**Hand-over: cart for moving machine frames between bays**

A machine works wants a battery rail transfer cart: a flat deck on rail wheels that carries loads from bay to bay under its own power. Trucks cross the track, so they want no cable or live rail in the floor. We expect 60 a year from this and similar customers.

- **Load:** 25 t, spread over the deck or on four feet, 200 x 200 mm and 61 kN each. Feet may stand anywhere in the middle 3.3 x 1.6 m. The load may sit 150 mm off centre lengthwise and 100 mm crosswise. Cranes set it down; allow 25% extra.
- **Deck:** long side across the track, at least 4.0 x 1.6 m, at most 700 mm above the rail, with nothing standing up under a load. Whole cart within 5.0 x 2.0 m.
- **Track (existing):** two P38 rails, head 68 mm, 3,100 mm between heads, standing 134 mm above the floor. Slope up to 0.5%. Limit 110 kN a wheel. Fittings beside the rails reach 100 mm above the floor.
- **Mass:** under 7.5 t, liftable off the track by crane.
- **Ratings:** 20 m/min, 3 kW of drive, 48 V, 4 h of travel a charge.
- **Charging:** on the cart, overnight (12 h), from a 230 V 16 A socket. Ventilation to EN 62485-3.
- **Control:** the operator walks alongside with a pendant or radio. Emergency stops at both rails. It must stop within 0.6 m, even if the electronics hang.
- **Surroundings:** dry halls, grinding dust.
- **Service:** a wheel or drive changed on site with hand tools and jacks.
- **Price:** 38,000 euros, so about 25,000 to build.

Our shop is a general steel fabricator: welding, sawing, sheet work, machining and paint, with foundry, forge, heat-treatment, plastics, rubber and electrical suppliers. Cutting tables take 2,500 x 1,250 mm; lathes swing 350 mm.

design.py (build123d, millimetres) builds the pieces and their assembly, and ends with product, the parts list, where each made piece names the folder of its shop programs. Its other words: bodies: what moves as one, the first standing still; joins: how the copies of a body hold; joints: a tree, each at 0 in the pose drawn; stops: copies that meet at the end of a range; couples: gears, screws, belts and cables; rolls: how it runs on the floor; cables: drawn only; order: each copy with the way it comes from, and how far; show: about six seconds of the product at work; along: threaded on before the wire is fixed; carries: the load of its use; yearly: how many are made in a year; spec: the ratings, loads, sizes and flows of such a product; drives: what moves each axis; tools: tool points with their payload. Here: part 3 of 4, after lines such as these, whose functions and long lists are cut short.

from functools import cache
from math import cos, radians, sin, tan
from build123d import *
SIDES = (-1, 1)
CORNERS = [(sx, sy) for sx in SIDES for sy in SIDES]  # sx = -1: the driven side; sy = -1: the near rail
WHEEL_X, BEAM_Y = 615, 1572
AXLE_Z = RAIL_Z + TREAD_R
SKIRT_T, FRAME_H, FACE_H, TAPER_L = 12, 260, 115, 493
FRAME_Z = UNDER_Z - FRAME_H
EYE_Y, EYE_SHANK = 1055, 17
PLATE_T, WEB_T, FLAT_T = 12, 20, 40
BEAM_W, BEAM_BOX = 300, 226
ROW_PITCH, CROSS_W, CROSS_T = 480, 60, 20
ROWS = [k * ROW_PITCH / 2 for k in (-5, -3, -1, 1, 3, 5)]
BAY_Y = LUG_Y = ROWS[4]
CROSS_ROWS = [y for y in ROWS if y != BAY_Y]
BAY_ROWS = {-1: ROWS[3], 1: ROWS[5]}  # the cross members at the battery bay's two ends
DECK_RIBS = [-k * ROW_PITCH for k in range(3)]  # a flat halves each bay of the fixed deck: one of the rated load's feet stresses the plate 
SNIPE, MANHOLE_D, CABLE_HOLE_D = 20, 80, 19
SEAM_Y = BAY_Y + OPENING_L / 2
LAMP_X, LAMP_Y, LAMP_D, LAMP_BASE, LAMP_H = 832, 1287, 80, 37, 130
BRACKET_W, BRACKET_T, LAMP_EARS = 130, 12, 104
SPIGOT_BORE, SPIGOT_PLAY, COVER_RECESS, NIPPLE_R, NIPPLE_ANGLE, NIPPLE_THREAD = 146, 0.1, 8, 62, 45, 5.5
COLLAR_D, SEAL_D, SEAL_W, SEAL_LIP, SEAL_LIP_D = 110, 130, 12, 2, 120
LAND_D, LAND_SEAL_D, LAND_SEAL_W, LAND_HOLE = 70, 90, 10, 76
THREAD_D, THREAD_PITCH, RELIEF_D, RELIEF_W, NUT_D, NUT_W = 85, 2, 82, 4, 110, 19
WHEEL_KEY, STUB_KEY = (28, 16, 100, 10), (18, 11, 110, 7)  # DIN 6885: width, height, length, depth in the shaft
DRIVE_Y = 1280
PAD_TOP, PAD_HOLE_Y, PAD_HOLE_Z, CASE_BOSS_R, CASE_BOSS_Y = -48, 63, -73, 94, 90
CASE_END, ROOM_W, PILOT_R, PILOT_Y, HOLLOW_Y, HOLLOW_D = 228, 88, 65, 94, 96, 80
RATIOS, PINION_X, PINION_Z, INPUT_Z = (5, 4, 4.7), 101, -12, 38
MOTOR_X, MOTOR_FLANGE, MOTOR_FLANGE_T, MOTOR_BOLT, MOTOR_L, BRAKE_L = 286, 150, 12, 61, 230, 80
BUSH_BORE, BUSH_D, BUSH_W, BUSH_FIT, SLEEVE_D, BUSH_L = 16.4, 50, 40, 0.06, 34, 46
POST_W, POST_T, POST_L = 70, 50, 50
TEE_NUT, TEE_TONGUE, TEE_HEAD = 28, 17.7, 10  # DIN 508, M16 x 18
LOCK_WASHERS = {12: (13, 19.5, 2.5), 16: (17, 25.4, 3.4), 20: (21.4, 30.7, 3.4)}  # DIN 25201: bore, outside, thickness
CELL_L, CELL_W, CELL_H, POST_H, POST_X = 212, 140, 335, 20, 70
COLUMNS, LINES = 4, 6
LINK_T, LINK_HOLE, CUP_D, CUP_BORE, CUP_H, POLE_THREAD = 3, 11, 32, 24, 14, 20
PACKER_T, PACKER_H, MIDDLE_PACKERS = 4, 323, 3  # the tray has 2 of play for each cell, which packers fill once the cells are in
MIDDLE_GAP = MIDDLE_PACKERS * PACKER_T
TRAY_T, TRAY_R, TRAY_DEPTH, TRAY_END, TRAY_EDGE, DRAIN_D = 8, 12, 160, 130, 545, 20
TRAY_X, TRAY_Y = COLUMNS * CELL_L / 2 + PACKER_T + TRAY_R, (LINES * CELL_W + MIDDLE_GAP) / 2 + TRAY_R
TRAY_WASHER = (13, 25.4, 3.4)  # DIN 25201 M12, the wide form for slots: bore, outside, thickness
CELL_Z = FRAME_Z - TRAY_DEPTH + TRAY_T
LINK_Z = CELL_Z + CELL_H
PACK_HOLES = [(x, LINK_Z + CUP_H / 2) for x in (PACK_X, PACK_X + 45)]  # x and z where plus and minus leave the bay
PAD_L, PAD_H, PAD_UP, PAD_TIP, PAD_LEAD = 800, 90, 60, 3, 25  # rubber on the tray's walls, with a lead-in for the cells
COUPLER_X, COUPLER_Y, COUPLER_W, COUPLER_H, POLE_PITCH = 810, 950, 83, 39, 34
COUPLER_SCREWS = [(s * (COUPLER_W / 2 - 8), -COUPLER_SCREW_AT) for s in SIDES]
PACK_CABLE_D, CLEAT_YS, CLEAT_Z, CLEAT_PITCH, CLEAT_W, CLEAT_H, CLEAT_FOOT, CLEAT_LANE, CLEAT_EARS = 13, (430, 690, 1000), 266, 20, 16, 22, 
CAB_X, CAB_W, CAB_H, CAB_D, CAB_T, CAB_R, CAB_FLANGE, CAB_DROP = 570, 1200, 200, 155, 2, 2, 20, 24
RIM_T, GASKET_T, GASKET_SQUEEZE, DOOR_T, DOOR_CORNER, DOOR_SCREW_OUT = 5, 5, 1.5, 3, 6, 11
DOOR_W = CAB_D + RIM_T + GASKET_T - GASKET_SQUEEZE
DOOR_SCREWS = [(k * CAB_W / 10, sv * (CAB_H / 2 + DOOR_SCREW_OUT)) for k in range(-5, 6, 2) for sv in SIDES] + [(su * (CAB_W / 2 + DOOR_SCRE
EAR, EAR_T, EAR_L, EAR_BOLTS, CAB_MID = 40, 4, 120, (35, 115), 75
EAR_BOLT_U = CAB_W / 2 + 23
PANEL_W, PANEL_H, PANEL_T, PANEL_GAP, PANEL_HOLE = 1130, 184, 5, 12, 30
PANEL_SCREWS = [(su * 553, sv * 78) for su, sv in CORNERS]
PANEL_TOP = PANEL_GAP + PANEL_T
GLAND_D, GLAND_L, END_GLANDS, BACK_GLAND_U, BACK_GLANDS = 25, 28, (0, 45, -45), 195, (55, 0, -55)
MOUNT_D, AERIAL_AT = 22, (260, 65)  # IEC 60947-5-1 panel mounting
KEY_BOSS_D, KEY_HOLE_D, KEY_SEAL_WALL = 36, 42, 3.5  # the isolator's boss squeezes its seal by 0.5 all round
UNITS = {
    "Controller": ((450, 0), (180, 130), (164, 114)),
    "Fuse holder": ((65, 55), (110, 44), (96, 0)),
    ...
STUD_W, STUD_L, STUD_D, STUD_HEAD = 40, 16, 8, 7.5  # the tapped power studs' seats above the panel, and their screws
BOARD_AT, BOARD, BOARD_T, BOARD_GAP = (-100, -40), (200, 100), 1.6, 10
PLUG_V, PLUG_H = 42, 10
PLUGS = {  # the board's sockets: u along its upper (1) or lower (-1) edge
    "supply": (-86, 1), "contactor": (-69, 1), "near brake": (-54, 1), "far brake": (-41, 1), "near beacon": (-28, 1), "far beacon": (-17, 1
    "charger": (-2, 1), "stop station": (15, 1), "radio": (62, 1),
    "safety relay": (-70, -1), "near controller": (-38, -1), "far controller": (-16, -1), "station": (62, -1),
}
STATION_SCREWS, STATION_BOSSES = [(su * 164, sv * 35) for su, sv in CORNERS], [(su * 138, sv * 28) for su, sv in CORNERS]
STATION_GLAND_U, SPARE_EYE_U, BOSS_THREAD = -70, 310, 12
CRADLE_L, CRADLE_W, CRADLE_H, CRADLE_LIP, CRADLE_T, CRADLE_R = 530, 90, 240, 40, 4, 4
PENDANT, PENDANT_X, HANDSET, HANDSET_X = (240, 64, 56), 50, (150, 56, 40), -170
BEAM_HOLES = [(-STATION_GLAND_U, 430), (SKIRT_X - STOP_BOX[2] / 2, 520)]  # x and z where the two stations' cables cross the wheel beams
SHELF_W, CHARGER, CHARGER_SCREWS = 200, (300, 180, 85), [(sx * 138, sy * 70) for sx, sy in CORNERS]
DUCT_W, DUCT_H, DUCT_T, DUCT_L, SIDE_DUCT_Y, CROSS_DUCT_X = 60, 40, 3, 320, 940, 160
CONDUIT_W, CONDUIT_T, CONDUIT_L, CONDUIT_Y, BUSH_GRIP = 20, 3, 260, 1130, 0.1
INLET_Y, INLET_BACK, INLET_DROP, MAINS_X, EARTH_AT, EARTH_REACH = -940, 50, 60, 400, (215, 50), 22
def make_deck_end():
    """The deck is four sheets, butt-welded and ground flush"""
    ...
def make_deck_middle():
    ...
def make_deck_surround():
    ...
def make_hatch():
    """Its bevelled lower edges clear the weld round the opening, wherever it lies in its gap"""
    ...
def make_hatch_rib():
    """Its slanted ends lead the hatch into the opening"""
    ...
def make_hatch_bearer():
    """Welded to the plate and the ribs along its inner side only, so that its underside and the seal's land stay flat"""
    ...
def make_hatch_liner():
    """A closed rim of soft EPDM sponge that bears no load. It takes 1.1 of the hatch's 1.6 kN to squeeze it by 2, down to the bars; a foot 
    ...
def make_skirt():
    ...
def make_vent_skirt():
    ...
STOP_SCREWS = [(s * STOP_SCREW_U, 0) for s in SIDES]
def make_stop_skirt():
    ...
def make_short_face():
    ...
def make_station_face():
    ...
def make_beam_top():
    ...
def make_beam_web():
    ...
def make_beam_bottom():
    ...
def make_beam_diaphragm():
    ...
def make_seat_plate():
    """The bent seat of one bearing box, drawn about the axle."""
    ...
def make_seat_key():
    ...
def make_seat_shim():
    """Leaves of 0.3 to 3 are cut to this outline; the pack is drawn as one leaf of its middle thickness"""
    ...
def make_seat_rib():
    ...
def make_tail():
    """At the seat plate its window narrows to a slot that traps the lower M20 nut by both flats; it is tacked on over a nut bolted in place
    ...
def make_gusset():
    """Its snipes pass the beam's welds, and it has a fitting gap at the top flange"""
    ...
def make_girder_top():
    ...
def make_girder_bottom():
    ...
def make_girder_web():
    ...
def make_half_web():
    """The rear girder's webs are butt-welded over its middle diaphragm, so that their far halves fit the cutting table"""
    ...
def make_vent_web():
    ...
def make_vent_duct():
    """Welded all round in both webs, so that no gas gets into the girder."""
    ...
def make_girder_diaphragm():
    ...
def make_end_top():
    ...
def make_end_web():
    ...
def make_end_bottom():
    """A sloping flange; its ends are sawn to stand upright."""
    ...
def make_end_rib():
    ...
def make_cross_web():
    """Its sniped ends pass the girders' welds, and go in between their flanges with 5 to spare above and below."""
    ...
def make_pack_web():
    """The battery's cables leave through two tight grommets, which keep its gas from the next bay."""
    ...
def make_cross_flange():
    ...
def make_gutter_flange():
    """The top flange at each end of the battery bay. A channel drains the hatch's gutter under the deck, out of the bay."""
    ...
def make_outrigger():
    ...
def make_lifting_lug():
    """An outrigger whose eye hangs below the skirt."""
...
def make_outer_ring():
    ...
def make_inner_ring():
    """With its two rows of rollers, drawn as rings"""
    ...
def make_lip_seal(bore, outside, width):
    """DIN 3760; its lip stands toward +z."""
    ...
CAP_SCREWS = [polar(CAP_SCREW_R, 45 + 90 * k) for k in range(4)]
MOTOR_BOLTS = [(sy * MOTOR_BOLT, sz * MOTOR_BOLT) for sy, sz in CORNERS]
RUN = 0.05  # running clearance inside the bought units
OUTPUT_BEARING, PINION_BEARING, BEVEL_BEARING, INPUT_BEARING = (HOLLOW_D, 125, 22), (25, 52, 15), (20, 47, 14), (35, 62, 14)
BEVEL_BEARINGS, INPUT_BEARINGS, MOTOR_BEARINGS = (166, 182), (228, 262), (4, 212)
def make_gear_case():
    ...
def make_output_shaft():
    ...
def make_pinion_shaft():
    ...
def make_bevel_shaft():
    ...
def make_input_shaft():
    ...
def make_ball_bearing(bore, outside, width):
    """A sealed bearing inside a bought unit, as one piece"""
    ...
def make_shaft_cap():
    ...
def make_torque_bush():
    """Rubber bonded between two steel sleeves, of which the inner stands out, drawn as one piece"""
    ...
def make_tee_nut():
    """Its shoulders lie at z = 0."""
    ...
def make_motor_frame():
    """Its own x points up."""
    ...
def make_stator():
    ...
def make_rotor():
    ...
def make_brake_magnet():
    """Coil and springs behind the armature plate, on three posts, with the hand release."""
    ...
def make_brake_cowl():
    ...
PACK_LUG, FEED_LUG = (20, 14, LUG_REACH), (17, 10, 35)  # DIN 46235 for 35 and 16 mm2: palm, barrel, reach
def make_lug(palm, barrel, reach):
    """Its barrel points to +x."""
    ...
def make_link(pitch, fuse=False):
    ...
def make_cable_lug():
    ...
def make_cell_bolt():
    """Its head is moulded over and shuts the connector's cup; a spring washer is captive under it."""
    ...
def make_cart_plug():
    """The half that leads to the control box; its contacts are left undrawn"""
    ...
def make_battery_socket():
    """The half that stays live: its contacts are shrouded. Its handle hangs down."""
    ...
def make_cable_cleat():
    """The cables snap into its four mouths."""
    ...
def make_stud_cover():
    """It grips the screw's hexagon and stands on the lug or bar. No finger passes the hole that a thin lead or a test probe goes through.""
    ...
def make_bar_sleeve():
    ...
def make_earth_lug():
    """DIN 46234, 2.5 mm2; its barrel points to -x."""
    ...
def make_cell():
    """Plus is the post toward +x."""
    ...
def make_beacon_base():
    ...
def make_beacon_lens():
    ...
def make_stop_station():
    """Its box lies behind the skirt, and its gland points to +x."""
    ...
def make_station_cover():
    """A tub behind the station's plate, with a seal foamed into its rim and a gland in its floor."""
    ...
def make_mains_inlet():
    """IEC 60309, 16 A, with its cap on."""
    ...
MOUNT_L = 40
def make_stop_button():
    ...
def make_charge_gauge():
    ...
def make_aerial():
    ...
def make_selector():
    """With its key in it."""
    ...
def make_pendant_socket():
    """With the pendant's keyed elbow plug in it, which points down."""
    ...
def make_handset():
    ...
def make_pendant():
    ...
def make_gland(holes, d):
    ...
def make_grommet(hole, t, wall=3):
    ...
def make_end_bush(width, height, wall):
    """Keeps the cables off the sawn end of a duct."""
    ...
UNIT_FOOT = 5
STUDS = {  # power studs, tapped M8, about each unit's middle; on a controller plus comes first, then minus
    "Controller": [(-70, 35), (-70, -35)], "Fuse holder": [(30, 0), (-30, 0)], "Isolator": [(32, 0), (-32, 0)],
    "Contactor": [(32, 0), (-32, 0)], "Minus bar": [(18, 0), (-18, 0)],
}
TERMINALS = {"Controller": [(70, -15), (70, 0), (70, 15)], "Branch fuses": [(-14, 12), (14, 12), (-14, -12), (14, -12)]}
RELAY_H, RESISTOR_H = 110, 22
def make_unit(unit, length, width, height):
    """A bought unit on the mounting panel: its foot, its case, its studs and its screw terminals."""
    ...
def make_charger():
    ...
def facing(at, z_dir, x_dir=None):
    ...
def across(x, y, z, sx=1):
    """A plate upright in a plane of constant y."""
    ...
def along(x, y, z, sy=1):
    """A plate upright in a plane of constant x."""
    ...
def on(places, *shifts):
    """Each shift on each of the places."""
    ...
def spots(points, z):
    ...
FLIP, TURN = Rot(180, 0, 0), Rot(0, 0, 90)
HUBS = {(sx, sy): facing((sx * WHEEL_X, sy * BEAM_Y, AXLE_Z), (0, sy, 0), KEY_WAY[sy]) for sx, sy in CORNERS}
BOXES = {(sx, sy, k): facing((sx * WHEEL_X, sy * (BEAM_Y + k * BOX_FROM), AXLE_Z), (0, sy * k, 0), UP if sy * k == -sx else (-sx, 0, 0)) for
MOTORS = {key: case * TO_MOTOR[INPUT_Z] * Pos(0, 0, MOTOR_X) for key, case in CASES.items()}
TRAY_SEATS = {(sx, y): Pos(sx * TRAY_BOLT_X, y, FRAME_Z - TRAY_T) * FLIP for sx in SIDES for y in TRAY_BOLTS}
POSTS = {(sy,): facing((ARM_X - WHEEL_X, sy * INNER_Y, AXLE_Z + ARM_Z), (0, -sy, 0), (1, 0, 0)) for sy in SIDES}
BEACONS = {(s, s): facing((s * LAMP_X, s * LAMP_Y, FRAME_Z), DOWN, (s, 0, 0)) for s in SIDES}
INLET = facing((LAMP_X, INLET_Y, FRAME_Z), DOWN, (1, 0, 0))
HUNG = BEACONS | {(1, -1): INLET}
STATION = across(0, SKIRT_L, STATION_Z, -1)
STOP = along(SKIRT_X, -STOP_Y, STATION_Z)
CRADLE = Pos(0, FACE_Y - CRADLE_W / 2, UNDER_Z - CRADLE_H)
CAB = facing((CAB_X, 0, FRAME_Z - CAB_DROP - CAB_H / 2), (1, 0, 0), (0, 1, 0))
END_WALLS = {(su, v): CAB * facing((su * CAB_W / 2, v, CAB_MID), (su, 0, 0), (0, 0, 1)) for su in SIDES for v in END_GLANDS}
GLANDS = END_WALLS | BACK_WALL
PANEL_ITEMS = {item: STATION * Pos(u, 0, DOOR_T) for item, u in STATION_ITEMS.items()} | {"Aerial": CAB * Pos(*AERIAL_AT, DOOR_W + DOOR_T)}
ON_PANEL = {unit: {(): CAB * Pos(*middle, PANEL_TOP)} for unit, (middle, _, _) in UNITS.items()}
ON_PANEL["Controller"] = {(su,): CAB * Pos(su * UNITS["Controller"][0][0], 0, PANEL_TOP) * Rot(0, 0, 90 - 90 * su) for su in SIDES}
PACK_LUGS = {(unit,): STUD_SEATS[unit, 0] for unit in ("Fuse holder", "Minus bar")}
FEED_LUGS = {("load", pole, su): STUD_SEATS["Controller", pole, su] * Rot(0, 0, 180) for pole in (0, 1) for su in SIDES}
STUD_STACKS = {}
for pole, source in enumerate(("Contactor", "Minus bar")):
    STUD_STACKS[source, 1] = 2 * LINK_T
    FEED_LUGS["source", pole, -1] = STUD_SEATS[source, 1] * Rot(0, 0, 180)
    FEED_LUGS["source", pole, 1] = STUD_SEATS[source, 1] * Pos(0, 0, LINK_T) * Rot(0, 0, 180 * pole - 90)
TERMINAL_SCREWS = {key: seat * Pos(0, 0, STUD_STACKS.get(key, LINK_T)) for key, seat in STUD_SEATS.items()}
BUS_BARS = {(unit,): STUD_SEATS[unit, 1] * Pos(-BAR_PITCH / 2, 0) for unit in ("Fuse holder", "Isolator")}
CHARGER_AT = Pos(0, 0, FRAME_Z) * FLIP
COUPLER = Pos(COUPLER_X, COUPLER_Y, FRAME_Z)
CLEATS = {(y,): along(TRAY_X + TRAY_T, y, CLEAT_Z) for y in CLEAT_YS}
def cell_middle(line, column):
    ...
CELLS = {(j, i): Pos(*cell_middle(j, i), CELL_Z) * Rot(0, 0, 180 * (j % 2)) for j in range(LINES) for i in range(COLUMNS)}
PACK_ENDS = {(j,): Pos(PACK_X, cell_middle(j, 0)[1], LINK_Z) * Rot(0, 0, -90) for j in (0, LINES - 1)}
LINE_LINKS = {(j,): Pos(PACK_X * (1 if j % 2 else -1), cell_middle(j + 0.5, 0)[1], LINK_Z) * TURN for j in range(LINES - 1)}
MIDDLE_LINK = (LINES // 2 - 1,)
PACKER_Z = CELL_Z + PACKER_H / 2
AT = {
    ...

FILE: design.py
    "Pin bolt": on(POSTS, Pos(0, 0, POST_L + BUSH_L + LOCK_WASHERS[16][2])),
    "Motor frame": MOTORS,
    "Stator": MOTORS,
    "Rotor": MOTORS,
    "Motor bearing": on(MOTORS, *(Pos(0, 0, z) for z in MOTOR_BEARINGS)),
    "Hall sensors": on(MOTORS, Pos(0, 0, 206)),
    "Brake disc": on(MOTORS, Pos(0, 0, MOTOR_L + 0.3)),
    "Brake magnet": on(MOTORS, Pos(0, 0, MOTOR_L)),
    "Brake cowl": on(MOTORS, Pos(0, 0, MOTOR_L)),
    "Motor screw": on(MOTORS, *spots(MOTOR_BOLTS, MOTOR_FLANGE_T)),
    "Tray": {(): Pos(0, BAY_Y, FRAME_Z - TRAY_DEPTH)},
    "Tray pad": {(0, s): along(s * TRAY_X, BAY_Y, CELL_Z + PAD_UP, s) for s in SIDES} | {(1, s): across(0, BAY_Y + s * TRAY_Y, CELL_Z + PAD_UP, -s) for s in SIDES},
    "Cable cleat": CLEATS,
    "Cleat screw": on(CLEATS, *spots(CLEAT_SCREWS, CLEAT_FOOT)),
    "Cart plug": {(): COUPLER},
    "Battery socket": {(): COUPLER},
    "Connector screw": on({(): COUPLER}, *(at * FLIP for at in spots(COUPLER_SCREWS, -COUPLER_H))),
    "Tray washer": TRAY_SEATS,
    "Tray bolt": on(TRAY_SEATS, Pos(0, 0, TRAY_WASHER[2])),
    "Cell": CELLS,
    "Short link": {(j, i): Pos(*cell_middle(j, i + 0.5), LINK_Z) for j in range(LINES) for i in range(COLUMNS - 1)},
    "Packer": {(0, s): along(s * (TRAY_X - TRAY_R), BAY_Y, PACKER_Z, s) for s in SIDES}
    | {(1, k): across(0, BAY_Y - MIDDLE_GAP / 2 + k * PACKER_T, PACKER_Z) for k in range(MIDDLE_PACKERS)},
    "Long link": {key: place for key, place in LINE_LINKS.items() if key != MIDDLE_LINK},
    "Pack fuse": {(): LINE_LINKS[MIDDLE_LINK]},
    "Cable lug": PACK_ENDS,
    "Cell bolt": on(CELLS, *(Pos(s * POST_X, 0, CELL_H + LINK_T) for s in SIDES)),
    "Control box": {(): CAB},
    "Box end": {(su,): CAB * facing((su * (CAB_W - CAB_T) / 2, 0, 0), (1, 0, 0), (0, 1, 0)) for su in SIDES},
    "Door rim": {(): CAB * Pos(0, 0, CAB_D)},
    "Box ear": {(su,): CAB * facing((su * CAB_W / 2, CAB_H / 2 + CAB_DROP, CAB_MID), (0, 0, -su), (su, 0, 0)) for su in SIDES},
    "Ear screw": {(su, w): Pos(CAB_X + w, su * EAR_BOLT_U, FRAME_Z - EAR_T) * FLIP for su in SIDES for w in EAR_BOLTS},
    "Panel standoff": on({(): CAB}, *spots(PANEL_SCREWS, 0)),
    "Mounting panel": {(): CAB * Pos(0, 0, PANEL_GAP)},
    "Panel screw": on({(): CAB}, *spots(PANEL_SCREWS, PANEL_TOP)),
    **ON_PANEL,
    "Bus bar": BUS_BARS,
    "Bar sleeve": BUS_BARS,
    "Pack lug": PACK_LUGS,
    "Feed lug": FEED_LUGS,
    "Terminal screw": TERMINAL_SCREWS,
    "Stud cover": TERMINAL_SCREWS,
    "Unit screw": on({(): CAB}, *spots(UNIT_SCREWS, PANEL_TOP + UNIT_FOOT)),
    "Board standoff": on({(): CAB}, *spots(BOARD_POSTS, PANEL_GAP)),
    "Control board": {(): CAB * Pos(*BOARD_AT, PANEL_GAP + BOARD_GAP)},
    "Board screw": on({(): CAB}, *spots(BOARD_POSTS, PANEL_GAP + BOARD_GAP + BOARD_T)),
    "Motor gland": {(su,): END_WALLS[su, END_GLANDS[0]] for su in SIDES},
    "Signal gland": {key: GLANDS[key] for key in ((-1, END_GLANDS[1]), (1, END_GLANDS[1]), (0, BACK_GLANDS[1]))},
    "Pack gland": {key: GLANDS[key] for key in ((0, BACK_GLANDS[0]), (0, BACK_GLANDS[2]), (1, END_GLANDS[2]))},  # the last for the operator's station
    "Stop gland": {(): END_WALLS[-1, END_GLANDS[2]]},
    "Gland nut": on(GLANDS, Pos(0, 0, -CAB_T) * FLIP),
    "Door gasket": {(): CAB * Pos(0, 0, CAB_D + RIM_T)},
    "Door": {(): CAB * Pos(0, 0, DOOR_W)},
    "Door screw": on({(): CAB}, *spots(DOOR_SCREWS, DOOR_W + DOOR_T)),
    "Isolator seal": {(): CAB * Pos(*UNITS["Isolator"][0], DOOR_W)},
    **{item: {(): place} for item, place in PANEL_ITEMS.items()},
    "Mounting nut": {(item,): place * Pos(0, 0, -DOOR_T) * FLIP for item, place in PANEL_ITEMS.items()},
    "Station plate": {(): STATION},
    "Station cover": {(): STATION},
    "Station screw": on({("cover",): STATION}, *spots(STATION_BOSSES, DOOR_T)) | on({("face",): STATION}, *spots(STATION_SCREWS, DOOR_T)),
    "Cradle": {(): CRADLE},
    "Pendant": {(): CRADLE * Pos(PENDANT_X, 0, CRADLE_T)},
    "Handset": {(): CRADLE * Pos(HANDSET_X, 0, CRADLE_T)},
    "Charger": {(): CHARGER_AT},
    "Charger screw": on({(): CHARGER_AT}, *spots(CHARGER_SCREWS, UNIT_FOOT)),
    "Beacon base": BEACONS,
    "Beacon lens": on(BEACONS, Pos(0, 0, LAMP_BASE)),
    "Stop station": {(): STOP},
    "Stop screw": on({(): STOP}, *spots(STOP_SCREWS, SKIRT_T)),
    "Mains inlet": {(): INLET},
    "Earth lug": {(): Pos(*EARTH_AT, FRAME_Z) * FLIP},
    "Earth screw": {(): Pos(*EARTH_AT, FRAME_Z - 1) * FLIP},
    "Web grommet": {(0, n): across(x, ROWS[3] + CROSS_T / 2, z) for n, (x, z) in enumerate(PACK_HOLES)}
    | {(sy, k): facing((x, sy * (BEAM_Y + k * (BEAM_BOX / 2 - WEB_T)), z), (0, sy * k, 0)) for sy, (x, z) in zip((1, -1), BEAM_HOLES) for k in SIDES},
    "Lamp screw": on(HUNG, *(Pos(0, s * LAMP_EARS / 2, 4) for s in SIDES)),
    "Grommet": on({(): CAB}, *(Pos(BACK_GLAND_U, v, PANEL_GAP) for v in BACK_GLANDS)),
}
for tube, length in (("Duct", DUCT_L), ("Conduit", CONDUIT_L)):
    AT[f"{tube} bush"] = on(AT[tube], *(facing((s * length / 2, 0, 0), (s, 0, 0), (0, 1, 0)) for s in SIDES))


def copies(name, piece):
    return [place * piece for place in AT[name].values()]


if __name__ == "__main__":
    assembly = Compound(children=[
        *copies("Deck end", make_deck_end()),  # Deck end
        *copies("Deck middle", make_deck_middle()),  # Deck middle
        *copies("Deck surround", make_deck_surround()),  # Deck surround
        *copies("Hatch", make_hatch()),  # Hatch
        *copies("Hatch rib", make_hatch_rib()),  # Hatch rib
        *copies("Hatch bearer", make_hatch_bearer()),  # Hatch bearer
        *copies("Hatch liner", make_hatch_liner()),  # Hatch liner
        *copies("Eye bolt", make_eye_bolt()),  # Eye bolt
        *copies("Eye plug", make_eye_plug()),  # Eye plug
        *copies("Skirt", make_skirt()),  # Skirt
        *copies("Stop skirt", make_stop_skirt()),  # Stop skirt
        *copies("Vent skirt", make_vent_skirt()),  # Vent skirt
        *copies("Short face", make_short_face()),  # Short face
        *copies("Station face", make_station_face()),  # Station face
        *copies("Beam top", make_beam_top()),  # Beam top
        *copies("Beam web", make_beam_web()),  # Beam web
        *copies("Beam bottom", make_beam_bottom()),  # Beam bottom
        *copies("Beam diaphragm", make_beam_diaphragm()),  # Beam diaphragm
        *copies("Seat plate", make_seat_plate()),  # Seat plate
        *copies("Seat key", make_seat_key()),  # Seat key
        *copies("Seat shim", make_seat_shim()),  # Seat shim
        *copies("Seat rib", make_seat_rib()),  # Seat rib
        *copies("Tail", make_tail()),  # Tail
        *copies("Gusset", make_gusset()),  # Gusset
        *copies("Girder top", make_girder_top()),  # Girder top
        *copies("Girder bottom", make_girder_bottom()),  # Girder bottom
        *copies("Girder web", make_girder_web()),  # Girder web
        *copies("Half web", make_half_web()),  # Half web
        *copies("Vent web", make_vent_web()),  # Vent web
        *copies("Vent duct", make_vent_duct()),  # Vent duct
        *copies("Girder diaphragm", make_girder_diaphragm()),  # Girder diaphragm
        *copies("End top", make_end_top()),  # End top
        *copies("End web", make_end_web()),  # End web
        *copies("End bottom", make_end_bottom()),  # End bottom
        *copies("End rib", make_end_rib()),  # End rib
        *copies("Cross web", make_cross_web()),  # Cross web
        *copies("Pack web", make_pack_web()),  # Pack web
        *copies("Cross flange", make_cross_flange()),  # Cross flange
        *copies("Gutter flange", make_gutter_flange()),  # Gutter flange
        *copies("Outrigger", make_outrigger()),  # Outrigger
        *copies("Lifting lug", make_lifting_lug()),  # Lifting lug
        *copies("Lamp bracket", make_lamp_bracket()),  # Lamp bracket
        *copies("Connector bracket", make_connector_bracket()),  # Connector bracket
        *copies("Charger shelf", make_charger_shelf()),  # Charger shelf
        *copies("Duct", make_duct()),  # Duct
        *copies("Conduit", make_conduit()),  # Conduit
        *copies("Torque post", make_torque_post()),  # Torque post
        *copies("Wheel", make_wheel()),  # Wheel
        *copies("Drive axle", make_drive_axle()),  # Drive axle
        *copies("Idle axle", make_idle_axle()),  # Idle axle
        *copies("Wheel key", make_key(*WHEEL_KEY)),  # Wheel key
        *copies("Spacer", make_spacer()),  # Spacer
        *copies("Bearing box", make_bearing_box()),  # Bearing box
        *copies("Box seal", make_lip_seal(COLLAR_D, SEAL_D, SEAL_W)),  # Box seal
        *copies("Outer ring", make_outer_ring()),  # Outer ring
        *copies("Inner ring", make_inner_ring()),  # Inner ring
        *copies("Locating ring", make_locating_ring()),  # Locating ring
        *copies("Locknut", make_locknut()),  # Locknut
        *copies("Blind cover", make_blind_cover()),  # Blind cover
        *copies("Through cover", make_through_cover()),  # Through cover
        *copies("Cover seal", make_lip_seal(LAND_D, LAND_SEAL_D, LAND_SEAL_W)),  # Cover seal
        *copies("Cover screw", make_screw(10, 25)),  # Cover screw
        *copies("Flush nipple", make_flush_nipple()),  # Flush nipple
        *copies("Angle nipple", make_angle_nipple()),  # Angle nipple
        *copies("Box bolt", make_bolt(20, 80)),  # Box bolt
        *copies("Box washer", make_ring(21, 37, 3)),  # Box washer
        *copies("Box nut", make_nylon_nut()),  # Box nut
        *copies("Stub key", make_key(*STUB_KEY)),  # Stub key
        *copies("End washer", make_end_washer()),  # End washer
        *copies("End lock washer", make_ring(*LOCK_WASHERS[20])),  # End lock washer
        *copies("End bolt", make_bolt(20, 100)),  # End bolt
        *copies("Gear case", make_gear_case()),  # Gear case
        *copies("Output shaft", make_output_shaft()),  # Output shaft
        *copies("Pinion shaft", make_pinion_shaft()),  # Pinion shaft
        *copies("Bevel shaft", make_bevel_shaft()),  # Bevel shaft
        *copies("Input shaft", make_input_shaft()),  # Input shaft
        *copies("Output bearing", make_ball_bearing(*OUTPUT_BEARING)),  # Output bearing
        *copies("Pinion bearing", make_ball_bearing(*PINION_BEARING)),  # Pinion bearing
        *copies("Bevel bearing", make_ball_bearing(*BEVEL_BEARING)),  # Bevel bearing
        *copies("Input bearing", make_ball_bearing(*INPUT_BEARING)),  # Input bearing
        *copies("Shaft cap", make_shaft_cap()),  # Shaft cap
        *copies("Cap screw", make_screw(5, 12)),  # Cap screw
        *copies("Torque arm", make_torque_arm()),  # Torque arm
        *copies("Arm washer", make_ring(*LOCK_WASHERS[12])),  # Arm washer
        *copies("Arm bolt", make_bolt(12, 40)),  # Arm bolt
        *copies("Torque bush", make_torque_bush()),  # Torque bush
        *copies("Pin nut", make_tee_nut()),  # Pin nut
        *copies("Pin washer", make_ring(*LOCK_WASHERS[16])),  # Pin washer
        *copies("Pin bolt", make_bolt(16, 80)),  # Pin bolt
        *copies("Motor frame", make_motor_frame()),  # Motor frame
        *copies("Stator", make_stator()),  # Stator
        *copies("Rotor", make_rotor()),  # Rotor
        *copies("Motor bearing", make_ball_bearing(*PINION_BEARING)),  # Motor bearing
        *copies("Hall sensors", make_ring(36, 70, 4)),  # Hall sensors
        *copies("Brake disc", make_ring(PINION_BEARING[0] - RUN, 100, 10.4)),  # Brake disc
        *copies("Brake magnet", make_brake_magnet()),  # Brake magnet
        *copies("Brake cowl", make_brake_cowl()),  # Brake cowl
        *copies("Motor screw", make_screw(10, 25)),  # Motor screw
        *copies("Tray", make_tray()),  # Tray
        *copies("Tray pad", make_tray_pad()),  # Tray pad
        *copies("Cable cleat", make_cable_cleat()),  # Cable cleat
        *copies("Cleat screw", make_screw(5, 12)),  # Cleat screw
        *copies("Tray washer", make_ring(*TRAY_WASHER)),  # Tray washer
        *copies("Tray bolt", make_bolt(12, 30)),  # Tray bolt
        *copies("Cell", make_cell()),  # Cell
        *copies("Packer", make_packer()),  # Packer
        *copies("Short link", make_link(CELL_L - 2 * POST_X)),  # Short link
        *copies("Long link", make_link(CELL_W)),  # Long link
        *copies("Pack fuse", make_link(CELL_W + MIDDLE_GAP, True)),  # Pack fuse
        *copies("Cable lug", make_cable_lug()),  # Cable lug
        *copies("Cell bolt", make_cell_bolt()),  # Cell bolt
        *copies("Cart plug", make_cart_plug()),  # Cart plug
        *copies("Battery socket", make_battery_socket()),  # Battery socket
        *copies("Connector screw", make_screw(6, 50)),  # Connector screw
        *copies("Control box", make_control_box()),  # Control box
        *copies("Box end", make_box_end()),  # Box end
        *copies("Door rim", make_door_rim()),  # Door rim
        *copies("Box ear", make_box_ear()),  # Box ear
        *copies("Ear screw", make_screw(10, 25)),  # Ear screw
        *copies("Panel standoff", make_ring(6, STANDOFF_HOLE, PANEL_GAP)),  # Panel standoff
        *copies("Mounting panel", make_mounting_panel()),  # Mounting panel
        *copies("Panel screw", make_screw(6, 12)),  # Panel screw
        *copies("Controller", make_unit("Controller", 170, 100, 34)),  # Controller
        *copies("Fuse holder", make_unit("Fuse holder", 80, 40, 30)),  # Fuse holder
        *copies("Branch fuses", make_unit("Branch fuses", 50, 46, 30)),  # Branch fuses
        *copies("Isolator", make_unit("Isolator", 84, 40, 30)),  # Isolator
        *copies("Contactor", make_unit("Contactor", 84, 56, 32)),  # Contactor
        *copies("Precharge resistor", make_unit("Precharge resistor", 50, 20, RESISTOR_H)),  # Precharge resistor
        *copies("Safety relay", make_unit("Safety relay", 90, 22.5, RELAY_H)),  # Safety relay
        *copies("Minus bar", make_unit("Minus bar", 56, 30, 30)),  # Minus bar
        *copies("Receiver", make_unit("Receiver", 48, 78, 32)),  # Receiver
        *copies("Converter", make_unit("Converter", 58, 90, 32)),  # Converter
        *copies("Unit screw", make_screw(5, 10)),  # Unit screw
        *copies("Bus bar", make_bus_bar()),  # Bus bar
        *copies("Bar sleeve", make_bar_sleeve()),  # Bar sleeve
        *copies("Pack lug", make_lug(*PACK_LUG)),  # Pack lug
        *copies("Feed lug", make_lug(*FEED_LUG)),  # Feed lug
        *copies("Terminal screw", make_terminal_screw()),  # Terminal screw
        *copies("Stud cover", make_stud_cover()),  # Stud cover
        *copies("Board standoff", make_ring(3, SMALL_STANDOFF_HOLE, BOARD_GAP)),  # Board standoff
        *copies("Control board", make_control_board()),  # Control board
        *copies("Board screw", make_screw(3, 6)),  # Board screw
        *copies("Motor gland", make_gland(1, 16)),  # Motor gland
        *copies("Signal gland", make_gland(3, 6)),  # Signal gland
        *copies("Pack gland", make_gland(1, 13)),  # Pack gland
        *copies("Stop gland", make_gland(1, 9)),  # Stop gland
        *copies("Gland nut", make_nut(GLAND_D, 30, 5)),  # Gland nut
        *copies("Door gasket", make_door_gasket()),  # Door gasket
        *copies("Door", make_door()),  # Door
        *copies("Door screw", make_screw(6, 12)),  # Door screw
        *copies("Isolator seal", make_grommet(KEY_HOLE_D, DOOR_T, KEY_SEAL_WALL)),  # Isolator seal
        *copies("Station plate", make_station_plate()),  # Station plate
        *copies("Station cover", make_station_cover()),  # Station cover
        *copies("Station screw", make_screw(5, 12)),  # Station screw
        *copies("Stop button", make_stop_button()),  # Stop button
        *copies("Charge gauge", make_charge_gauge()),  # Charge gauge
        *copies("Selector", make_selector()),  # Selector
        *copies("Aerial", make_aerial()),  # Aerial
        *copies("Pendant socket", make_pendant_socket()),  # Pendant socket
        *copies("Mounting nut", make_nut(MOUNT_D, 27, 5)),  # Mounting nut
        *copies("Cradle", make_cradle()),  # Cradle
        *copies("Pendant", make_pendant()),  # Pendant
        *copies("Handset", make_handset()),  # Handset
        *copies("Charger", make_charger()),  # Charger
        *copies("Charger screw", make_screw(8, 16)),  # Charger screw
        *copies("Mains inlet", make_mains_inlet()),  # Mains inlet
        *copies("Earth lug", make_earth_lug()),  # Earth lug
        *copies("Earth screw", make_screw(8, 12)),  # Earth screw
        *copies("Beacon base", make_beacon_base()),  # Beacon base
        *copies("Beacon lens", make_beacon_lens()),  # Beacon lens
        *copies("Stop station", make_stop_station()),  # Stop station
        *copies("Stop screw", make_screw(5, 20)),  # Stop screw
        *copies("Lamp screw", make_screw(5, 12)),  # Lamp screw
        *copies("Grommet", make_grommet(PANEL_HOLE, PANEL_T)),  # Grommet
        *copies("Web grommet", make_grommet(CABLE_HOLE_D, CROSS_T)),  # Web grommet
        *copies("Duct bush", make_end_bush(DUCT_W, DUCT_H, DUCT_T)),  # Duct bush
        *copies("Conduit bush", make_end_bush(CONDUIT_W, CONDUIT_W, CONDUIT_T)),  # Conduit bush
    ])


# ---------------------------------------------------------------- what it is made of

YELLOW, BLUE, BLACK = "#f7b500 paint", "#1560b0 paint", "#1c1c1c paint"
FRAME = ["Deck end", "Deck middle", "Deck surround", "Skirt", "Short face", "Beam top", "Beam web", "Beam bottom", "Beam diaphragm", "Seat plate",
         "Seat key", "Seat rib", "Tail", "Gusset", "Girder top", "Girder bottom", "Girder web", "Girder diaphragm", "End top", "End web", "End bottom",
         "End rib", "Cross web", "Cross flange", "Outrigger", "Lifting lug", "Lamp bracket", "Charger shelf", "Duct", "Conduit", "Torque post",
         "Stop skirt", "Vent skirt", "Station face", "Half web", "Vent web", "Vent duct", "Pack web", "Cradle", "Gutter flange", "Connector bracket"]
MADE = {
    **dict.fromkeys(FRAME + ["Hatch", "Hatch rib", "Hatch bearer", "Station plate"], ("mild steel S235", YELLOW)),
    "Torque arm": ("mild steel S235", BLUE),
    "Wheel": ("alloy steel 42CrMo4", "steel"),  # the casting grade ZG42CrMo, hardened to 320 to 380 HB
    **dict.fromkeys(["Drive axle", "Idle axle"], ("alloy steel 42CrMo4", "steel")),
    **dict.fromkeys(["Spacer", "End washer"], ("steel C45", "blackened steel")),
    **dict.fromkeys(["Bearing box", "Blind cover", "Through cover"], ("ductile iron", BLACK)),
    "Locating ring": ("mild steel S235", "blackened steel"),
    "Tray": ("mild steel S235", BLACK),
    "Tray pad": ("rubber EPDM", "black rubber"),
    "Seat shim": ("stainless steel 304", "stainless steel"),
    "Packer": ("PP", "white plastic"),
    "Bus bar": ("copper", "tin"),
    **dict.fromkeys(["Control box", "Box end", "Door"], ("steel DC01", "light grey paint")),
    **dict.fromkeys(["Box ear", "Door rim"], ("mild steel S235", "light grey paint")),
    **dict.fromkeys(["Door gasket", "Hatch liner"], ("foam", "black rubber")),
    "Mounting panel": ("mild steel S235", "zinc steel"),
    "Control board": ("FR4", "green plastic"),
}
STANDARD = {  # class 8.8; screws without a lock washer or locking nut are set with thread locker, but for those of door, panel and hatch
    "Cover screw": "ISO4762 M10x25", "Box bolt": "ISO4017 M20x80", "Box washer": "ISO7089 M20", "Box nut": "ISO7040 M20", "End bolt": "ISO4017 M20x100",
    "Cap screw": "ISO4762 M5x12", "Arm bolt": "ISO4017 M12x40", "Pin bolt": "ISO4017 M16x80", "Motor screw": "ISO4762 M10x25", "Tray bolt": "ISO4017 M12x30",
    "Eye plug": "ISO4026 M10x10", "Ear screw": "ISO4762 M10x25", "Panel standoff": "STANDOFF M6x12", "Panel screw": "ISO4762 M6x12",
    "Unit screw": "ISO4762 M5x10", "Board standoff": "STANDOFF M3x10", "Board screw": "ISO4762 M3x6", "Door screw": "ISO4762 M6x12",
    "Charger screw": "ISO4762 M8x16", "Lamp screw": "ISO4762 M5x12", "Earth screw": "ISO4762 M8x12", "Station screw": "ISO4762 M5x12", "Stop screw": "ISO4762 M5x20",
    "Cleat screw": "ISO4762 M5x12", "Connector screw": "ISO4762 M6x50",
}
GEARBOX = "helical-bevel gearbox 94:1, 1550 N m, hollow shaft 60"
MOTOR = "brushless traction motor 48 V 1.5 kW 1500 rpm with Hall sensors and 24 V 16 N m spring brake"
ROLLER_BEARING = "spherical roller bearing 22218, 90 x 160 x 40"
BEACON = "sound and light beacon 24 V 5 W"
CONNECTOR = "battery connector DIN 43589 160 A, keyed for 48 V, with shrouded contacts for 35 mm2 and a handle"


def thread(male, d, pitch, start, end):
    return {"male": male, "d": d, "pitch": pitch, "from": list(start), "to": list(end)}


def bought(name, material, finish, grams, *threads):
    return {"bought": name, "material": material, "finish": finish, "grams": grams} | ({"threads": list(threads)} if threads else {})


CASE_THREADS = (
    [thread(False, 12, 1.75, (x, s * CASE_BOSS_Y, z), (x, s * (CASE_BOSS_Y - 22), z)) for s in SIDES for x, z in ARM_TAPS]
    + [thread(False, 5, 0.8, (x, s * PILOT_Y, z), (x, s * (PILOT_Y - 12), z)) for s in SIDES for x, z in CAP_SCREWS]
    + [thread(False, 10, 1.5, (MOTOR_X, y, INPUT_Z + z), (MOTOR_X - 14, y, INPUT_Z + z)) for y, z in MOTOR_BOLTS])
GLAND_THREAD = thread(True, GLAND_D, 1.5, (0, 0, 0), (0, 0, -9))
MOUNT_THREAD = thread(True, MOUNT_D, 1.5, (0, 0, 0), (0, 0, -MOUNT_L))
STUD_THREADS = {unit: [thread(False, STUD_D, 1.25, (*stud, STUD_W), (*stud, STUD_W - STUD_L)) for stud in studs] for unit, studs in STUDS.items()}


def inserts(points):
    return [thread(False, 5, 0.8, (*point, 0), (*point, -BOSS_THREAD)) for point in points]


BOUGHT = {
    "Eye bolt": bought("eye bolt DIN 580 M10", "steel", "zinc steel", 100, thread(True, 10, 1.5, (0, 0, 0), (0, 0, -EYE_SHANK))),
    "Wheel key": bought("parallel key DIN 6885 A 28 x 16 x 100", "steel", "steel", 330),
    "Stub key": bought("parallel key DIN 6885 A 18 x 11 x 110", "steel", "steel", 165),
    "Outer ring": bought(ROLLER_BEARING, "steel", "steel", 1300),
    "Inner ring": bought(ROLLER_BEARING, "steel", "steel", 2100),
    "Locknut": bought("bearing locknut KMK 17 with locking insert, M85 x 2", "steel", "blackened steel", 530, thread(False, THREAD_D, THREAD_PITCH, (0, 0, 0), (0, 0, NUT_W))),
    "Box seal": bought("shaft seal DIN 3760 110 x 130 x 12", "rubber NBR", "black rubber", 45),
    "Cover seal": bought("shaft seal DIN 3760 70 x 90 x 10", "rubber NBR", "black rubber", 25),

    "Flush nipple": bought("grease nipple DIN 3405 A M8 x 1", "steel", "blackened steel", 3, thread(True, 8, 1, (0, 0, 0), (0, 0, -NIPPLE_THREAD))),
    "Angle nipple": bought("grease nipple DIN 71412 C M8 x 1", "steel", "blackened steel", 9, thread(True, 8, 1, (0, 0, 0), (0, 0, -NIPPLE_THREAD))),
    "Gear case": bought(GEARBOX, "cast iron", BLUE, 45000, *CASE_THREADS),
    "Output shaft": bought(GEARBOX, "steel", "steel", 9500),
    "Pinion shaft": bought(GEARBOX, "steel", "steel", 1700),
    "Bevel shaft": bought(GEARBOX, "steel", "steel", 950),
    "Input shaft": bought(GEARBOX, "steel", "steel", 340),
    "Output bearing": bought(GEARBOX, "steel", "steel", 850),
    "Pinion bearing": bought(GEARBOX, "steel", "steel", 150),
    "Bevel bearing": bought(GEARBOX, "steel", "steel", 120),
    "Input bearing": bought(GEARBOX, "steel", "steel", 160),
    "Shaft cap": bought("hollow shaft cover, 100 across", "PA6", "black plastic", 80),
    "Torque bush": bought("rubber-metal bush 16.4 x 50 x 40, inner sleeve 46 long", "rubber NR", "black rubber", 380),
    "Pin nut": bought("T-slot nut DIN 508 M16 x 18, class 10", "steel", "blackened steel", 70, thread(False, 16, 2, (0, 0, TEE_HEAD), (0, 0, -TEE_HEAD))),
    "Pin washer": bought("wedge lock washer DIN 25201 M16", "steel", "zinc steel", 7),
    "End lock washer": bought("wedge lock washer DIN 25201 M20", "steel", "zinc steel", 10),
    "Arm washer": bought("wedge lock washer DIN 25201 M12", "steel", "zinc steel", 3),
    "Tray washer": bought("wedge lock washer DIN 25201 M12, wide, 25.4 across", "steel", "zinc steel", 9),
    "Motor frame": bought(MOTOR, "cast iron", BLUE, 11000),
    "Stator": bought(MOTOR, "steel", "copper", 8300),
    "Rotor": bought(MOTOR, "steel", "steel", 5300),
    "Motor bearing": bought(MOTOR, "steel", "steel", 130),
    "Hall sensors": bought(MOTOR, "FR4", "green plastic", 20),
    "Brake disc": bought(MOTOR, "aluminium", "dark grey plastic", 250),
    "Brake magnet": bought(MOTOR, "steel", "zinc steel", 3300),
    "Brake cowl": bought(MOTOR, "steel", BLUE, 700),
    "Cell": bought("valve-regulated gel lead-acid traction battery cell 2 V 250 Ah", "PP", "dark grey plastic", 21000,
                   *(thread(False, 10, 1.5, (s * POST_X, 0, CELL_H), (s * POST_X, 0, CELL_H - POLE_THREAD)) for s in SIDES)),
    "Short link": bought("insulated flexible battery connector 35 mm2, 72 between eyes", "copper", "black plastic", 65),
    "Long link": bought("insulated flexible battery connector 35 mm2, 140 between eyes", "copper", "black plastic", 90),
    "Pack fuse": bought("insulated flexible battery connector with a sealed fuse 200 A 80 V, 152 between eyes", "copper", "red plastic", 170),
    "Cable lug": bought("insulated battery end terminal 35 mm2 M10", "copper", "black plastic", 40),
    "Cell bolt": bought("insulated pole screw M10 x 20 with captive spring washer", "steel", "black plastic", 28, thread(True, 10, 1.5, (0, 0, 0), (0, 0, -POLE_THREAD))),
    "Cart plug": bought(CONNECTOR, "PA6", "black plastic", 330),
    "Battery socket": bought(CONNECTOR, "PA6", "black plastic", 370),
    "Cable cleat": bought("snap-in cable cleat for four 13 mm cables", "PA6", "black plastic", 22),
    "Pack lug": bought("crimp cable lug DIN 46235 35 mm2 M8, with heat-shrink on its barrel", "copper", "tin", 35),
    "Feed lug": bought("crimp cable lug DIN 46235 16 mm2 M8, with heat-shrink on its barrel", "copper", "tin", 13),
    "Stud cover": bought("push-on insulating cap for an M8 terminal screw", "TPE", "black rubber", 4),
    "Bar sleeve": bought("heat-shrink sleeve for bus bar 20 x 3", "TPE", "red rubber", 2),
    "Terminal screw": bought("terminal screw M8 x 16 with captive conical washer", "steel", "zinc steel", 14, thread(True, STUD_D, 1.25, (0, 0, 0), (0, 0, -STUD_L))),
    "Controller": bought("brushless motor controller 48 V 100 A, reversing, with 24 V enable input", "aluminium", "aluminium", 1400, *STUD_THREADS["Controller"]),
    "Fuse holder": bought("ANL fuse 160 A 80 V in its holder", "PA6", "black plastic", 180, *STUD_THREADS["Fuse holder"]),
    "Branch fuses": bought("covered fuse block 58 V with finger-safe terminals and two bolted fuses, 40 A and 7.5 A", "PA6", "black plastic", 120),
    "Isolator": bought("battery isolator switch 48 V 250 A", "PA6", "red plastic", 320, *STUD_THREADS["Isolator"]),
    "Contactor": bought("line contactor 48 V 200 A, coil 24 V 12 W, with mirror contact", "PA6", "black plastic", 450, *STUD_THREADS["Contactor"]),
    "Precharge resistor": bought("aluminium-clad resistor 220 ohm 25 W", "aluminium", "aluminium", 35),
    "Safety relay": bought("two-channel safety relay 24 V 2.5 W, three force-guided contacts 6 A, cross-fault detection and monitored reset, on its rail", "PA6", "yellow plastic", 230),
    "Minus bar": bought("insulated terminal bar 250 A", "PA6", "black plastic", 110, *STUD_THREADS["Minus bar"]),
    "Receiver": bought("radio remote receiver 24 V 3 W with two stop relays", "ABS", "yellow plastic", 150),
    "Handset": bought("cordless radio handset 433 MHz with its own cells, five hold-to-run buttons and emergency stop, paired with the receiver", "ABS", "yellow plastic", 280),
    "Converter": bought("fused DC converter 48 V to 24 V 150 W", "aluminium", "aluminium", 350),
    "Motor gland": bought("cable gland M25 x 1.5 for a 16 mm cable", "PA6", "black plastic", 18, GLAND_THREAD),
    "Signal gland": bought("cable gland M25 x 1.5 for three 6 mm cables", "PA6", "black plastic", 22, GLAND_THREAD),
    "Pack gland": bought("cable gland M25 x 1.5 for a 13 mm cable", "PA6", "black plastic", 20, GLAND_THREAD),
    "Stop gland": bought("cable gland M25 x 1.5 for a 9 mm cable", "PA6", "black plastic", 22, GLAND_THREAD),
    "Isolator seal": bought("push-in sealing grommet for a 36 shaft and a 42 hole in 3 sheet", "rubber EPDM", "black rubber", 4),
    "Grommet": bought("push-in cable grommet for a 30 hole in 5 sheet", "rubber EPDM", "black rubber", 4),
    "Web grommet": bought("push-in cable grommet for a 19 hole in 20 plate", "rubber EPDM", "black rubber", 4),
    "Duct bush": bought("open end bush for tube 60 x 40 x 3", "PVC", "black plastic", 5),
    "Conduit bush": bought("open end bush for tube 20 x 20 x 3", "PVC", "black plastic", 1),
    "Gland nut": bought("gland locknut M25 x 1.5", "brass", "nickel", 11, thread(False, GLAND_D, 1.5, (0, 0, 0), (0, 0, 5))),
    "Stop button": bought("emergency stop button 22 mm, IP65, 24 V 6 A, two normally closed contacts", "PA6", "red plastic", 55, MOUNT_THREAD),
    "Charge gauge": bought("battery charge gauge 22 mm, 48 V", "PC", "black plastic", 30, MOUNT_THREAD),
    "Selector": bought("key selector switch 22 mm, IP65, 24 V 6 A, pendant - off - radio, four contacts", "PA6", "black plastic", 80, MOUNT_THREAD),
    "Station cover": bought("flush-mounting rear cover for four 22 mm units, IP65, with cable gland", "PC", "light grey plastic", 280, *inserts(STATION_BOSSES)),
    "Aerial": bought("panel aerial 433 MHz", "ABS", "black plastic", 40, MOUNT_THREAD),
    "Pendant socket": bought("keyed panel socket 22 mm, IP65, 12 pins, with its elbow plug", "PA6", "black plastic", 45, MOUNT_THREAD),
    "Mounting nut": bought("mounting nut M22 x 1.5", "brass", "nickel", 10, thread(False, MOUNT_D, 1.5, (0, 0, 0), (0, 0, 5))),
    "Pendant": bought("pendant with five hold-to-run buttons and two-channel emergency stop, 24 V, on a coiled cord", "ABS", "yellow plastic", 600),
    "Charger": bought("on-board battery charger, fused 230 V input, isolated output 48 V 30 A, with interlock contact", "aluminium", "aluminium", 5500),
    "Mains inlet": bought("appliance inlet IEC 60309 230 V 16 A with earth, IP44, with cap", "PA6", "blue plastic", 200),
    "Earth lug": bought("ring terminal DIN 46234 2.5 mm2 M8", "copper", "tin", 2),
    "Beacon base": bought(BEACON, "ABS", "light grey plastic", 220),
    "Beacon lens": bought(BEACON, "PC", "#d01018 plastic", 80),
    "Stop station": bought("emergency stop button in its box, IP65, 24 V 6 A, two normally closed contacts", "ABS", "red plastic", 250, *inserts(STOP_SCREWS)),
}
PIECES = {name: {"folder": name.lower().replace(" ", "_"), "material": material, "finish": finish} for name, (material, finish) in MADE.items()}
PIECES |= {name: {"bought": size} for name, size in STANDARD.items()} | BOUGHT
PIECES["Wheel"]["inside"] = "#8e1418 paint"  # the dished web; tread and rim faces stay bare
PIECES["Cover screw"]["finish"] = "blackened steel"
PIECES["Box bolt"]["finish"] = "blackened steel"
PIECES["Eye plug"]["finish"] = YELLOW


def of(piece, *key):
    """The names of a piece's copies whose key starts so; None stands for any."""
    return [f"{piece}-{n}" for n, own in enumerate(AT[piece], 1) if all(want in (None, has) for want, has in zip(key, own))]


def all_of(pieces, *key):
    return [copy for piece in pieces for copy in of(piece, *key)]


SKIRTS, FACES = ("Skirt", "Stop skirt", "Vent skirt"), ("Short face", "Station face")
GIRDER_WEBS, CROSS_WEBS = ("Girder web", "Half web", "Vent web"), ("Cross web", "Pack web")
FLANGES, BRACKETS = ("Cross flange", "Gutter flange"), ("Lamp bracket", "Connector bracket")


def join(how, these, *those):
    return [[a, b, how] for a in these for others in those for b in others]


def weld(these, *those):
    return join("weld", these, *those)


# ---------------------------------------------------------------- joins
# MAG fillet welds, the 40 flats warmed first. The seam round the battery opening stops only at the gutter's two channels.
# The snipes in the battery bay's two cross webs are welded shut. The wheel beams' top fillets stop short of where the girders' webs meet them, and are closed with these.
# Each girder's lower flange lies on the inboard seat plate and is welded along that plate's open edge.
# The seat keys get a fillet of 7 across their two ends only; their sides stay free for the boxes' grooves.
# Butt welds are bevelled by hand and ground flush; bevels and beads are left undrawn


def deck_over(y):
    return of("Deck end", 1 if y > 0 else -1) if abs(y) + CROSS_W / 2 > SEAM_Y else of("Deck surround" if y > 0 else "Deck middle")


JOINS = weld(of("Deck middle"), of("Deck surround"), of("Deck end", -1)) + weld(of("Deck surround"), of("Deck end", 1))
JOINS += weld(of("Deck middle"), *(of("Cross flange", y, 1) for y in DECK_RIBS + ROWS[:1])) + weld(of("Cross flange", 0), of("Deck surround"))
JOINS += weld(of("Conduit", 0), of("Girder bottom", -1)) + weld(of("Hatch bearer"), of("Hatch")) + weld(of("Hatch bearer", 0), of("Hatch rib"))
JOINS += weld(of("Vent duct"), of("Vent web")) + weld(of("Cradle"), of("Deck end", 1)) + weld(of("Hatch"), of("Hatch rib"))
for sx in SIDES:
    JOINS += weld(all_of(GIRDER_WEBS, sx), of("Girder top", sx), of("Girder bottom", sx), of("Girder diaphragm", sx, 0))
    JOINS += weld(of("Girder top", sx), of("Girder diaphragm", sx), all_of(FLANGES, None, 1), of("Beam top"), of("Deck end"), of("Deck middle"), of("Deck surround"))
    JOINS += weld(of("Girder bottom", sx), of("Cross flange", None, -1), of("Beam web", None, -1), of("Seat plate", sx, None, -1), of("Charger shelf"), all_of(BRACKETS, sx))
    JOINS += weld(all_of(SKIRTS, sx, -1), all_of(SKIRTS, sx, 1)) + weld(of("Half web", 1, sx), of("Vent web", 1, sx))
    for y in ROWS:
        inner, outer = (all_of(GIRDER_WEBS, sx, k, 1 if y > 0 else -1) for k in SIDES)
        JOINS += weld(inner + outer, of("Girder diaphragm", sx, y)) + weld(inner, all_of(CROSS_WEBS, y)) + weld(outer, of("Outrigger", sx, y))
for y in CROSS_ROWS:
    JOINS += weld(all_of(CROSS_WEBS, y), all_of(FLANGES, y)) + weld(all_of(FLANGES, y, 1), deck_over(y)) + weld(of("Conduit", 1, y), of("Cross flange", y, -1))
for sy in SIDES:
    JOINS += weld(of("Beam web", sy), of("Beam top", sy), of("Beam bottom", sy), of("Beam diaphragm", sy)) + weld(of("Beam top", sy), of("Beam diaphragm", sy))
    JOINS += weld(of("Deck end", sy), of("Beam top", sy), all_of(FACES, sy), of("End top", None, sy), of("Gusset", None, sy), of("End rib", sy))
    JOINS += weld(of("Gusset", None, sy), of("Beam web", sy, 1), of("Beam bottom", sy), of("End rib", sy), all_of(FACES, sy))
    JOINS += weld(of("Torque post", sy), of("Beam web", sy, -1))
    JOINS += weld(of("Duct", 0, sy), of("Girder bottom", 1)) + weld(of("Duct", 1, sy), of("Cross flange", sy * ROWS[-1], -1))
for sx, sy in CORNERS:
    JOINS += weld(of("End web", sx, sy), of("End top", sx, sy), of("End bottom", sx, sy), of("Beam web", sy, 1))
    JOINS += weld(of("End top", sx, sy), of("Beam top", sy)) + weld(of("End bottom", sx, sy), of("Beam web", sy, 1), all_of(FACES, sy))
    JOINS += weld(all_of(GIRDER_WEBS, sx, None, sy), of("Beam web", sy, -1)) + weld(all_of(GIRDER_WEBS, sx, 1, sy), of("Lifting lug", sx, sy))
    JOINS += weld(all_of(SKIRTS, sx, sy), all_of(FACES, sy), of("Beam web", sy), of("Lifting lug", sx, sy), all_of(BRACKETS, sx, sy), deck_over(sy), of("Deck end", sy),
                  of("Outrigger", sx, sy * ROWS[3]), of("Outrigger", sx, sy * ROWS[-1]))
for sx, sy, k in BOXES:
    JOINS += weld(of("Seat plate", sx, sy, k), of("Beam web", sy, k), of("Beam bottom", sy), of("Seat key", sx, sy, k), of("Seat rib", sx, sy, k), of("Tail", sx, sy, k))
    JOINS += weld(of("Seat rib", sx, sy, k), of("Beam web", sy, k)) + weld(of("Tail", sx, sy, k), of("Beam bottom", sy))
    JOINS += join("press", of("Box seal", sx, sy, k), of("Bearing box", sx, sy, k))
AXLES = {key: of("Drive axle", *key) + of("Idle axle", *key) for key in HUBS}
for key, axle_copy in AXLES.items():
    JOINS += join("press", axle_copy, of("Wheel", *key), of("Inner ring", *key))
for sy in SIDES:
    JOINS += join("press", of("Cover seal", -1, sy), of("Through cover", -1, sy)) + join("press", of("Torque bush", sy), of("Torque arm", sy))
for s, y in BAY_ROWS.items():
    JOINS += join("rests", of("Hatch bearer", 0, s), of("Girder top", s)) + join("rests", of("Hatch bearer", 1, s), of("Gutter flange", y))
JOINS += [[a, b, "press"] for soft, hard in (("Stud cover", "Terminal screw"), ("Bar sleeve", "Bus bar")) for a, b in zip(of(soft), of(hard))]
JOINS += join("rests", of("Cell") + of("Packer"), of("Tray")) + join("rests", of("Pendant") + of("Handset"), of("Cradle"))
JOINS += join("glue", of("Hatch liner"), of("Hatch")) + join("glue", of("Tray pad"), of("Tray")) + join("glue", of("Door gasket"), of("Door rim"))
# Grommets are drawn as they sit, without the oversize that grips
JOINS += join("press", of("Web grommet", 0), of("Pack web")) + join("press", of("Isolator seal"), of("Door"))
JOINS += [pair for sy, k in CORNERS for pair in join("press", of("Web grommet", sy, k), of("Beam web", sy, k))]
JOINS += weld(of("Control box"), of("Box end"), of("Door rim")) + weld(of("Box end"), of("Door rim"))
JOINS += [pair for su in SIDES for pair in weld(of("Box end", su), of("Box ear", su))]
JOINS += join("press", of("Control box"), of("Panel standoff")) + join("press", of("Mounting panel"), of("Board standoff"), of("Grommet"))
JOINS += [pair for tube in ("Duct", "Conduit") for key in AT[tube] for pair in join("press", of(tube, *key), of(f"{tube} bush", *key))]

# ---------------------------------------------------------------- what moves

RAILS = {-1: "near", 1: "far"}
WHEELS = {(sx, sy): f"{RAILS[sy]} {'driven wheel' if sx < 0 else 'idler'}" for sx, sy in CORNERS}
BODIES, JOINTS, COUPLES = {"frame": of("Beam top")}, [], []


def turning(name, copies_on_it, at, axis):
    BODIES[name] = copies_on_it
    JOINTS.append({"name": name, "type": "hinge", "on": "frame", "moves": name, "at": list(at), "axis": list(axis)})


for (sx, sy), name in WHEELS.items():
    on_axle = [copy for piece in ("Wheel", "Wheel key", "Spacer", "Inner ring", "Locknut", "Stub key") for copy in of(piece, sx, sy)]
    in_drive = of("Output shaft", sy) + of("End washer", sy) + of("End lock washer", sy) + of("End bolt", sy) if sx < 0 else []
    turning(name, AXLES[sx, sy] + on_axle + in_drive, (sx * WHEEL_X, sy * BEAM_Y, AXLE_Z), (0, 1, 0))
for sy, rail in RAILS.items():
    turning(f"{rail} pinion shaft", of("Pinion shaft", sy), (PINION_X - WHEEL_X, sy * DRIVE_Y, AXLE_Z + PINION_Z), (0, 1, 0))
    turning(f"{rail} bevel shaft", of("Bevel shaft", sy), (BEVEL_BEARINGS[1] - WHEEL_X, sy * DRIVE_Y, AXLE_Z + PINION_Z), (1, 0, 0))
    turning(f"{rail} motor", of("Rotor", sy) + of("Input shaft", sy) + of("Brake disc", sy), (MOTOR_X - WHEEL_X, sy * DRIVE_Y, AXLE_Z + INPUT_Z), (1, 0, 0))
    train = [(WHEELS[-1, sy], "Output shaft"), (f"{rail} pinion shaft", "Pinion shaft"), (f"{rail} bevel shaft", "Bevel shaft"), (f"{rail} motor", "Input shaft")]
    for (slow, wheel), (fast, pinion), ratio in zip(train, train[1:], RATIOS):
        COUPLES.append({"follows": fast, "drive": slow, "ratio": -ratio, "between": of(pinion, sy) + of(wheel, sy), "unit": True})

# ---------------------------------------------------------------- cables
# 48 V rail: 24 cells, 250 Ah; 72 A rated, 144 A peak. A 200 A fuse in the middle of the pack guards its connectors and cables; taken out, it parts the pack.
#   Plus: 35 mm2 on to the 160 A fuse, copper bars on to the isolator and the line contactor, then 16 mm2 to each controller.
#   Minus: 35 mm2 on to the minus bar, then 16 mm2 to each controller. Neither pole touches the frame.
#   Precharge: 220 ohm across the contactor keeps the controllers' 6.6 mF charged. The board waits 6 s after switching on, so it closes on 1 V and 40 A.
#   Branch fuses: 40 A, ahead of the isolator, for the charger's 6 mm2 leads; 7.5 A, behind it, for the converter and, through the board, the charge gauge.
# 230 V, 8 A: from the inlet by 3 x 1.5 mm2 to the charger, whose earth is bonded to bare metal on the frame.
# 24 V rail: converter, 6 A, to the control board's 5 A fuse; 3.2 A with both brakes, the contactor and the beacons on. The board makes its own 5 V.
# Motors: each from its 100 A controller by a 3 x 10 mm2 cable, 36 A rated and 72 A peak. Hall sensors: a 5-core cable to the same controller.
# Stop loop: two normally closed channels of the safety relay, each through the stop station, the stop button, the pendant's stop and the receiver's stop relay.
#   The relay's three contacts feed the contactor's coil (0.5 A), the brakes (1 A each) and the controllers' enable inputs; the processor can't override them.
#   It resets only on the reset button, and only if the contactor's mirror contact has closed. The charger's interlock breaks its supply.
# Hold to run: a button's run contact itself works a relay on the board, whose two contacts lie in the brakes' feed and the controllers' enable, behind the safety relay's.
#   Let go, it drops after 0.6 to 1 s whatever the processor does; the way contact has the processor ramp down first. The processor reads back both contacts and
#   the brakes' transistor at every start and stop, and opens the contactor if one of them has stuck.
# Selector: at "pendant" it feeds the pendant's buttons, leaves the receiver dead and bridges its stop relays; at "radio" it feeds only the receiver;
#   at "off" the loop is open. The pendant stays plugged in, so that its stop works at both. Travel needs two contacts of a button, way and run.
# Operator's station: a 16-core cable to the board. Stop station: a 4-core cable. Brakes and beacons: 2-core cables from the board.
# Controllers: throttle, direction, enable and speed pulses from and to the board. A plug fits no socket of the board but its own kind's.
# The thin leads are drawn without their ring terminals, plugs and ties, and the pendant's coiled 3 m cord is drawn short


def cable(d, finish, *corners):
    """Straight runs from corner to corner, joined by bends."""
    corners = [Vector(corner) for corner in corners]
    ways = [(b - a).normalized() for a, b in zip(corners, corners[1:])]
    through = [(corners[0], ways[0])]
    for corner, before, after in zip(corners[1:], ways, ways[1:]):
        back = 3.4 * d * tan(radians(before.get_angle(after)) / 2)
        through += [(corner - before * back, before), (corner + after * back, after)]
    through.append((corners[-1], ways[-1]))
    return {"d": d, "finish": finish, "through": [["frame", [round(v, 1) for v in at], [round(v, 3) for v in way]] for at, way in through]}


def cab(u, v, w):
    return (CAB * Pos(u, v, w)).position


def top(unit, du=0, dv=0, height=32, su=1):
    """(u, v, w) of a point on a unit; with su = -1, on the near controller, which is turned half round."""
    u, v = UNITS[unit][0]
    return su * (u + du), su * (v + dv), PANEL_TOP + height


def stud(unit, n):
    return top(unit, *STUDS[unit][n], STUD_W + STUD_STACKS.get((unit, n), LINK_T) + STUD_HEAD)


def branch(n):
    return top("Branch fuses", *TERMINALS["Branch fuses"][n], STUD_W + 8)


def from_lug(place, lug, run):
    """The mouth of a lug's barrel, and the corner that lies so far beyond it."""
    return [(place * Pos(lug[2] + beyond, 0, lug[1] / 2)).position for beyond in (0, run)]


def plug(name):
    u, edge = PLUGS[name]
    return BOARD_AT[0] + u, BOARD_AT[1] + edge * PLUG_V, PANEL_GAP + BOARD_GAP + BOARD_T + PLUG_H


def down_to(end, level):
    return cab(*end[:2], level), cab(*end)


def jumper(d, finish, start, end, level, *by):
    return cable(d, finish, *down_to(start, level)[::-1], *(cab(u, v, level) for u, v in by), *down_to(end, level))


RED, DARK, GREY, ORANGE = "red rubber", "black rubber", "grey plastic", "orange rubber"
DUCT_X, DUCT_Z, LEAD_Z = CAB_X + CAB_MID, FRAME_Z - DUCT_H / 2, FRAME_Z + DUCT_H / 2
DUCT_FROM, DUCT_TO = SIDE_DUCT_Y - DUCT_L / 2, SIDE_DUCT_Y + DUCT_L / 2
STATION_LANE, STOP_LANE = (3, -9), (21.3, -11)  # where the two stations' cables lie in the side ducts: across, and up


def feed(pole, su, level=None, *by):
    """16 mm2 from a lug on the contactor or the minus bar to the lug on a controller's stud of that pole: straight, or raised to a level."""
    start, end = (from_lug(FEED_LUGS[which, pole, su], FEED_LUG, 28 if level else 15) for which in ("source", "load"))
    raised = [Vector(CAB_X + level, start[1].Y, start[1].Z), *(cab(u, v, level) for u, v in by), Vector(CAB_X + level, end[1].Y, end[1].Z)] if level else []
    return cable(8, (RED, DARK)[pole], *start, *raised, *end[::-1])


def to_duct(sy, v, w, dx, dz):
    """From a gland in the control box's end wall into the side duct."""
    return cab(sy * (CAB_W / 2 + 60), v, w), (DUCT_X + dx, sy * (DUCT_FROM - 32), DUCT_Z + dz)
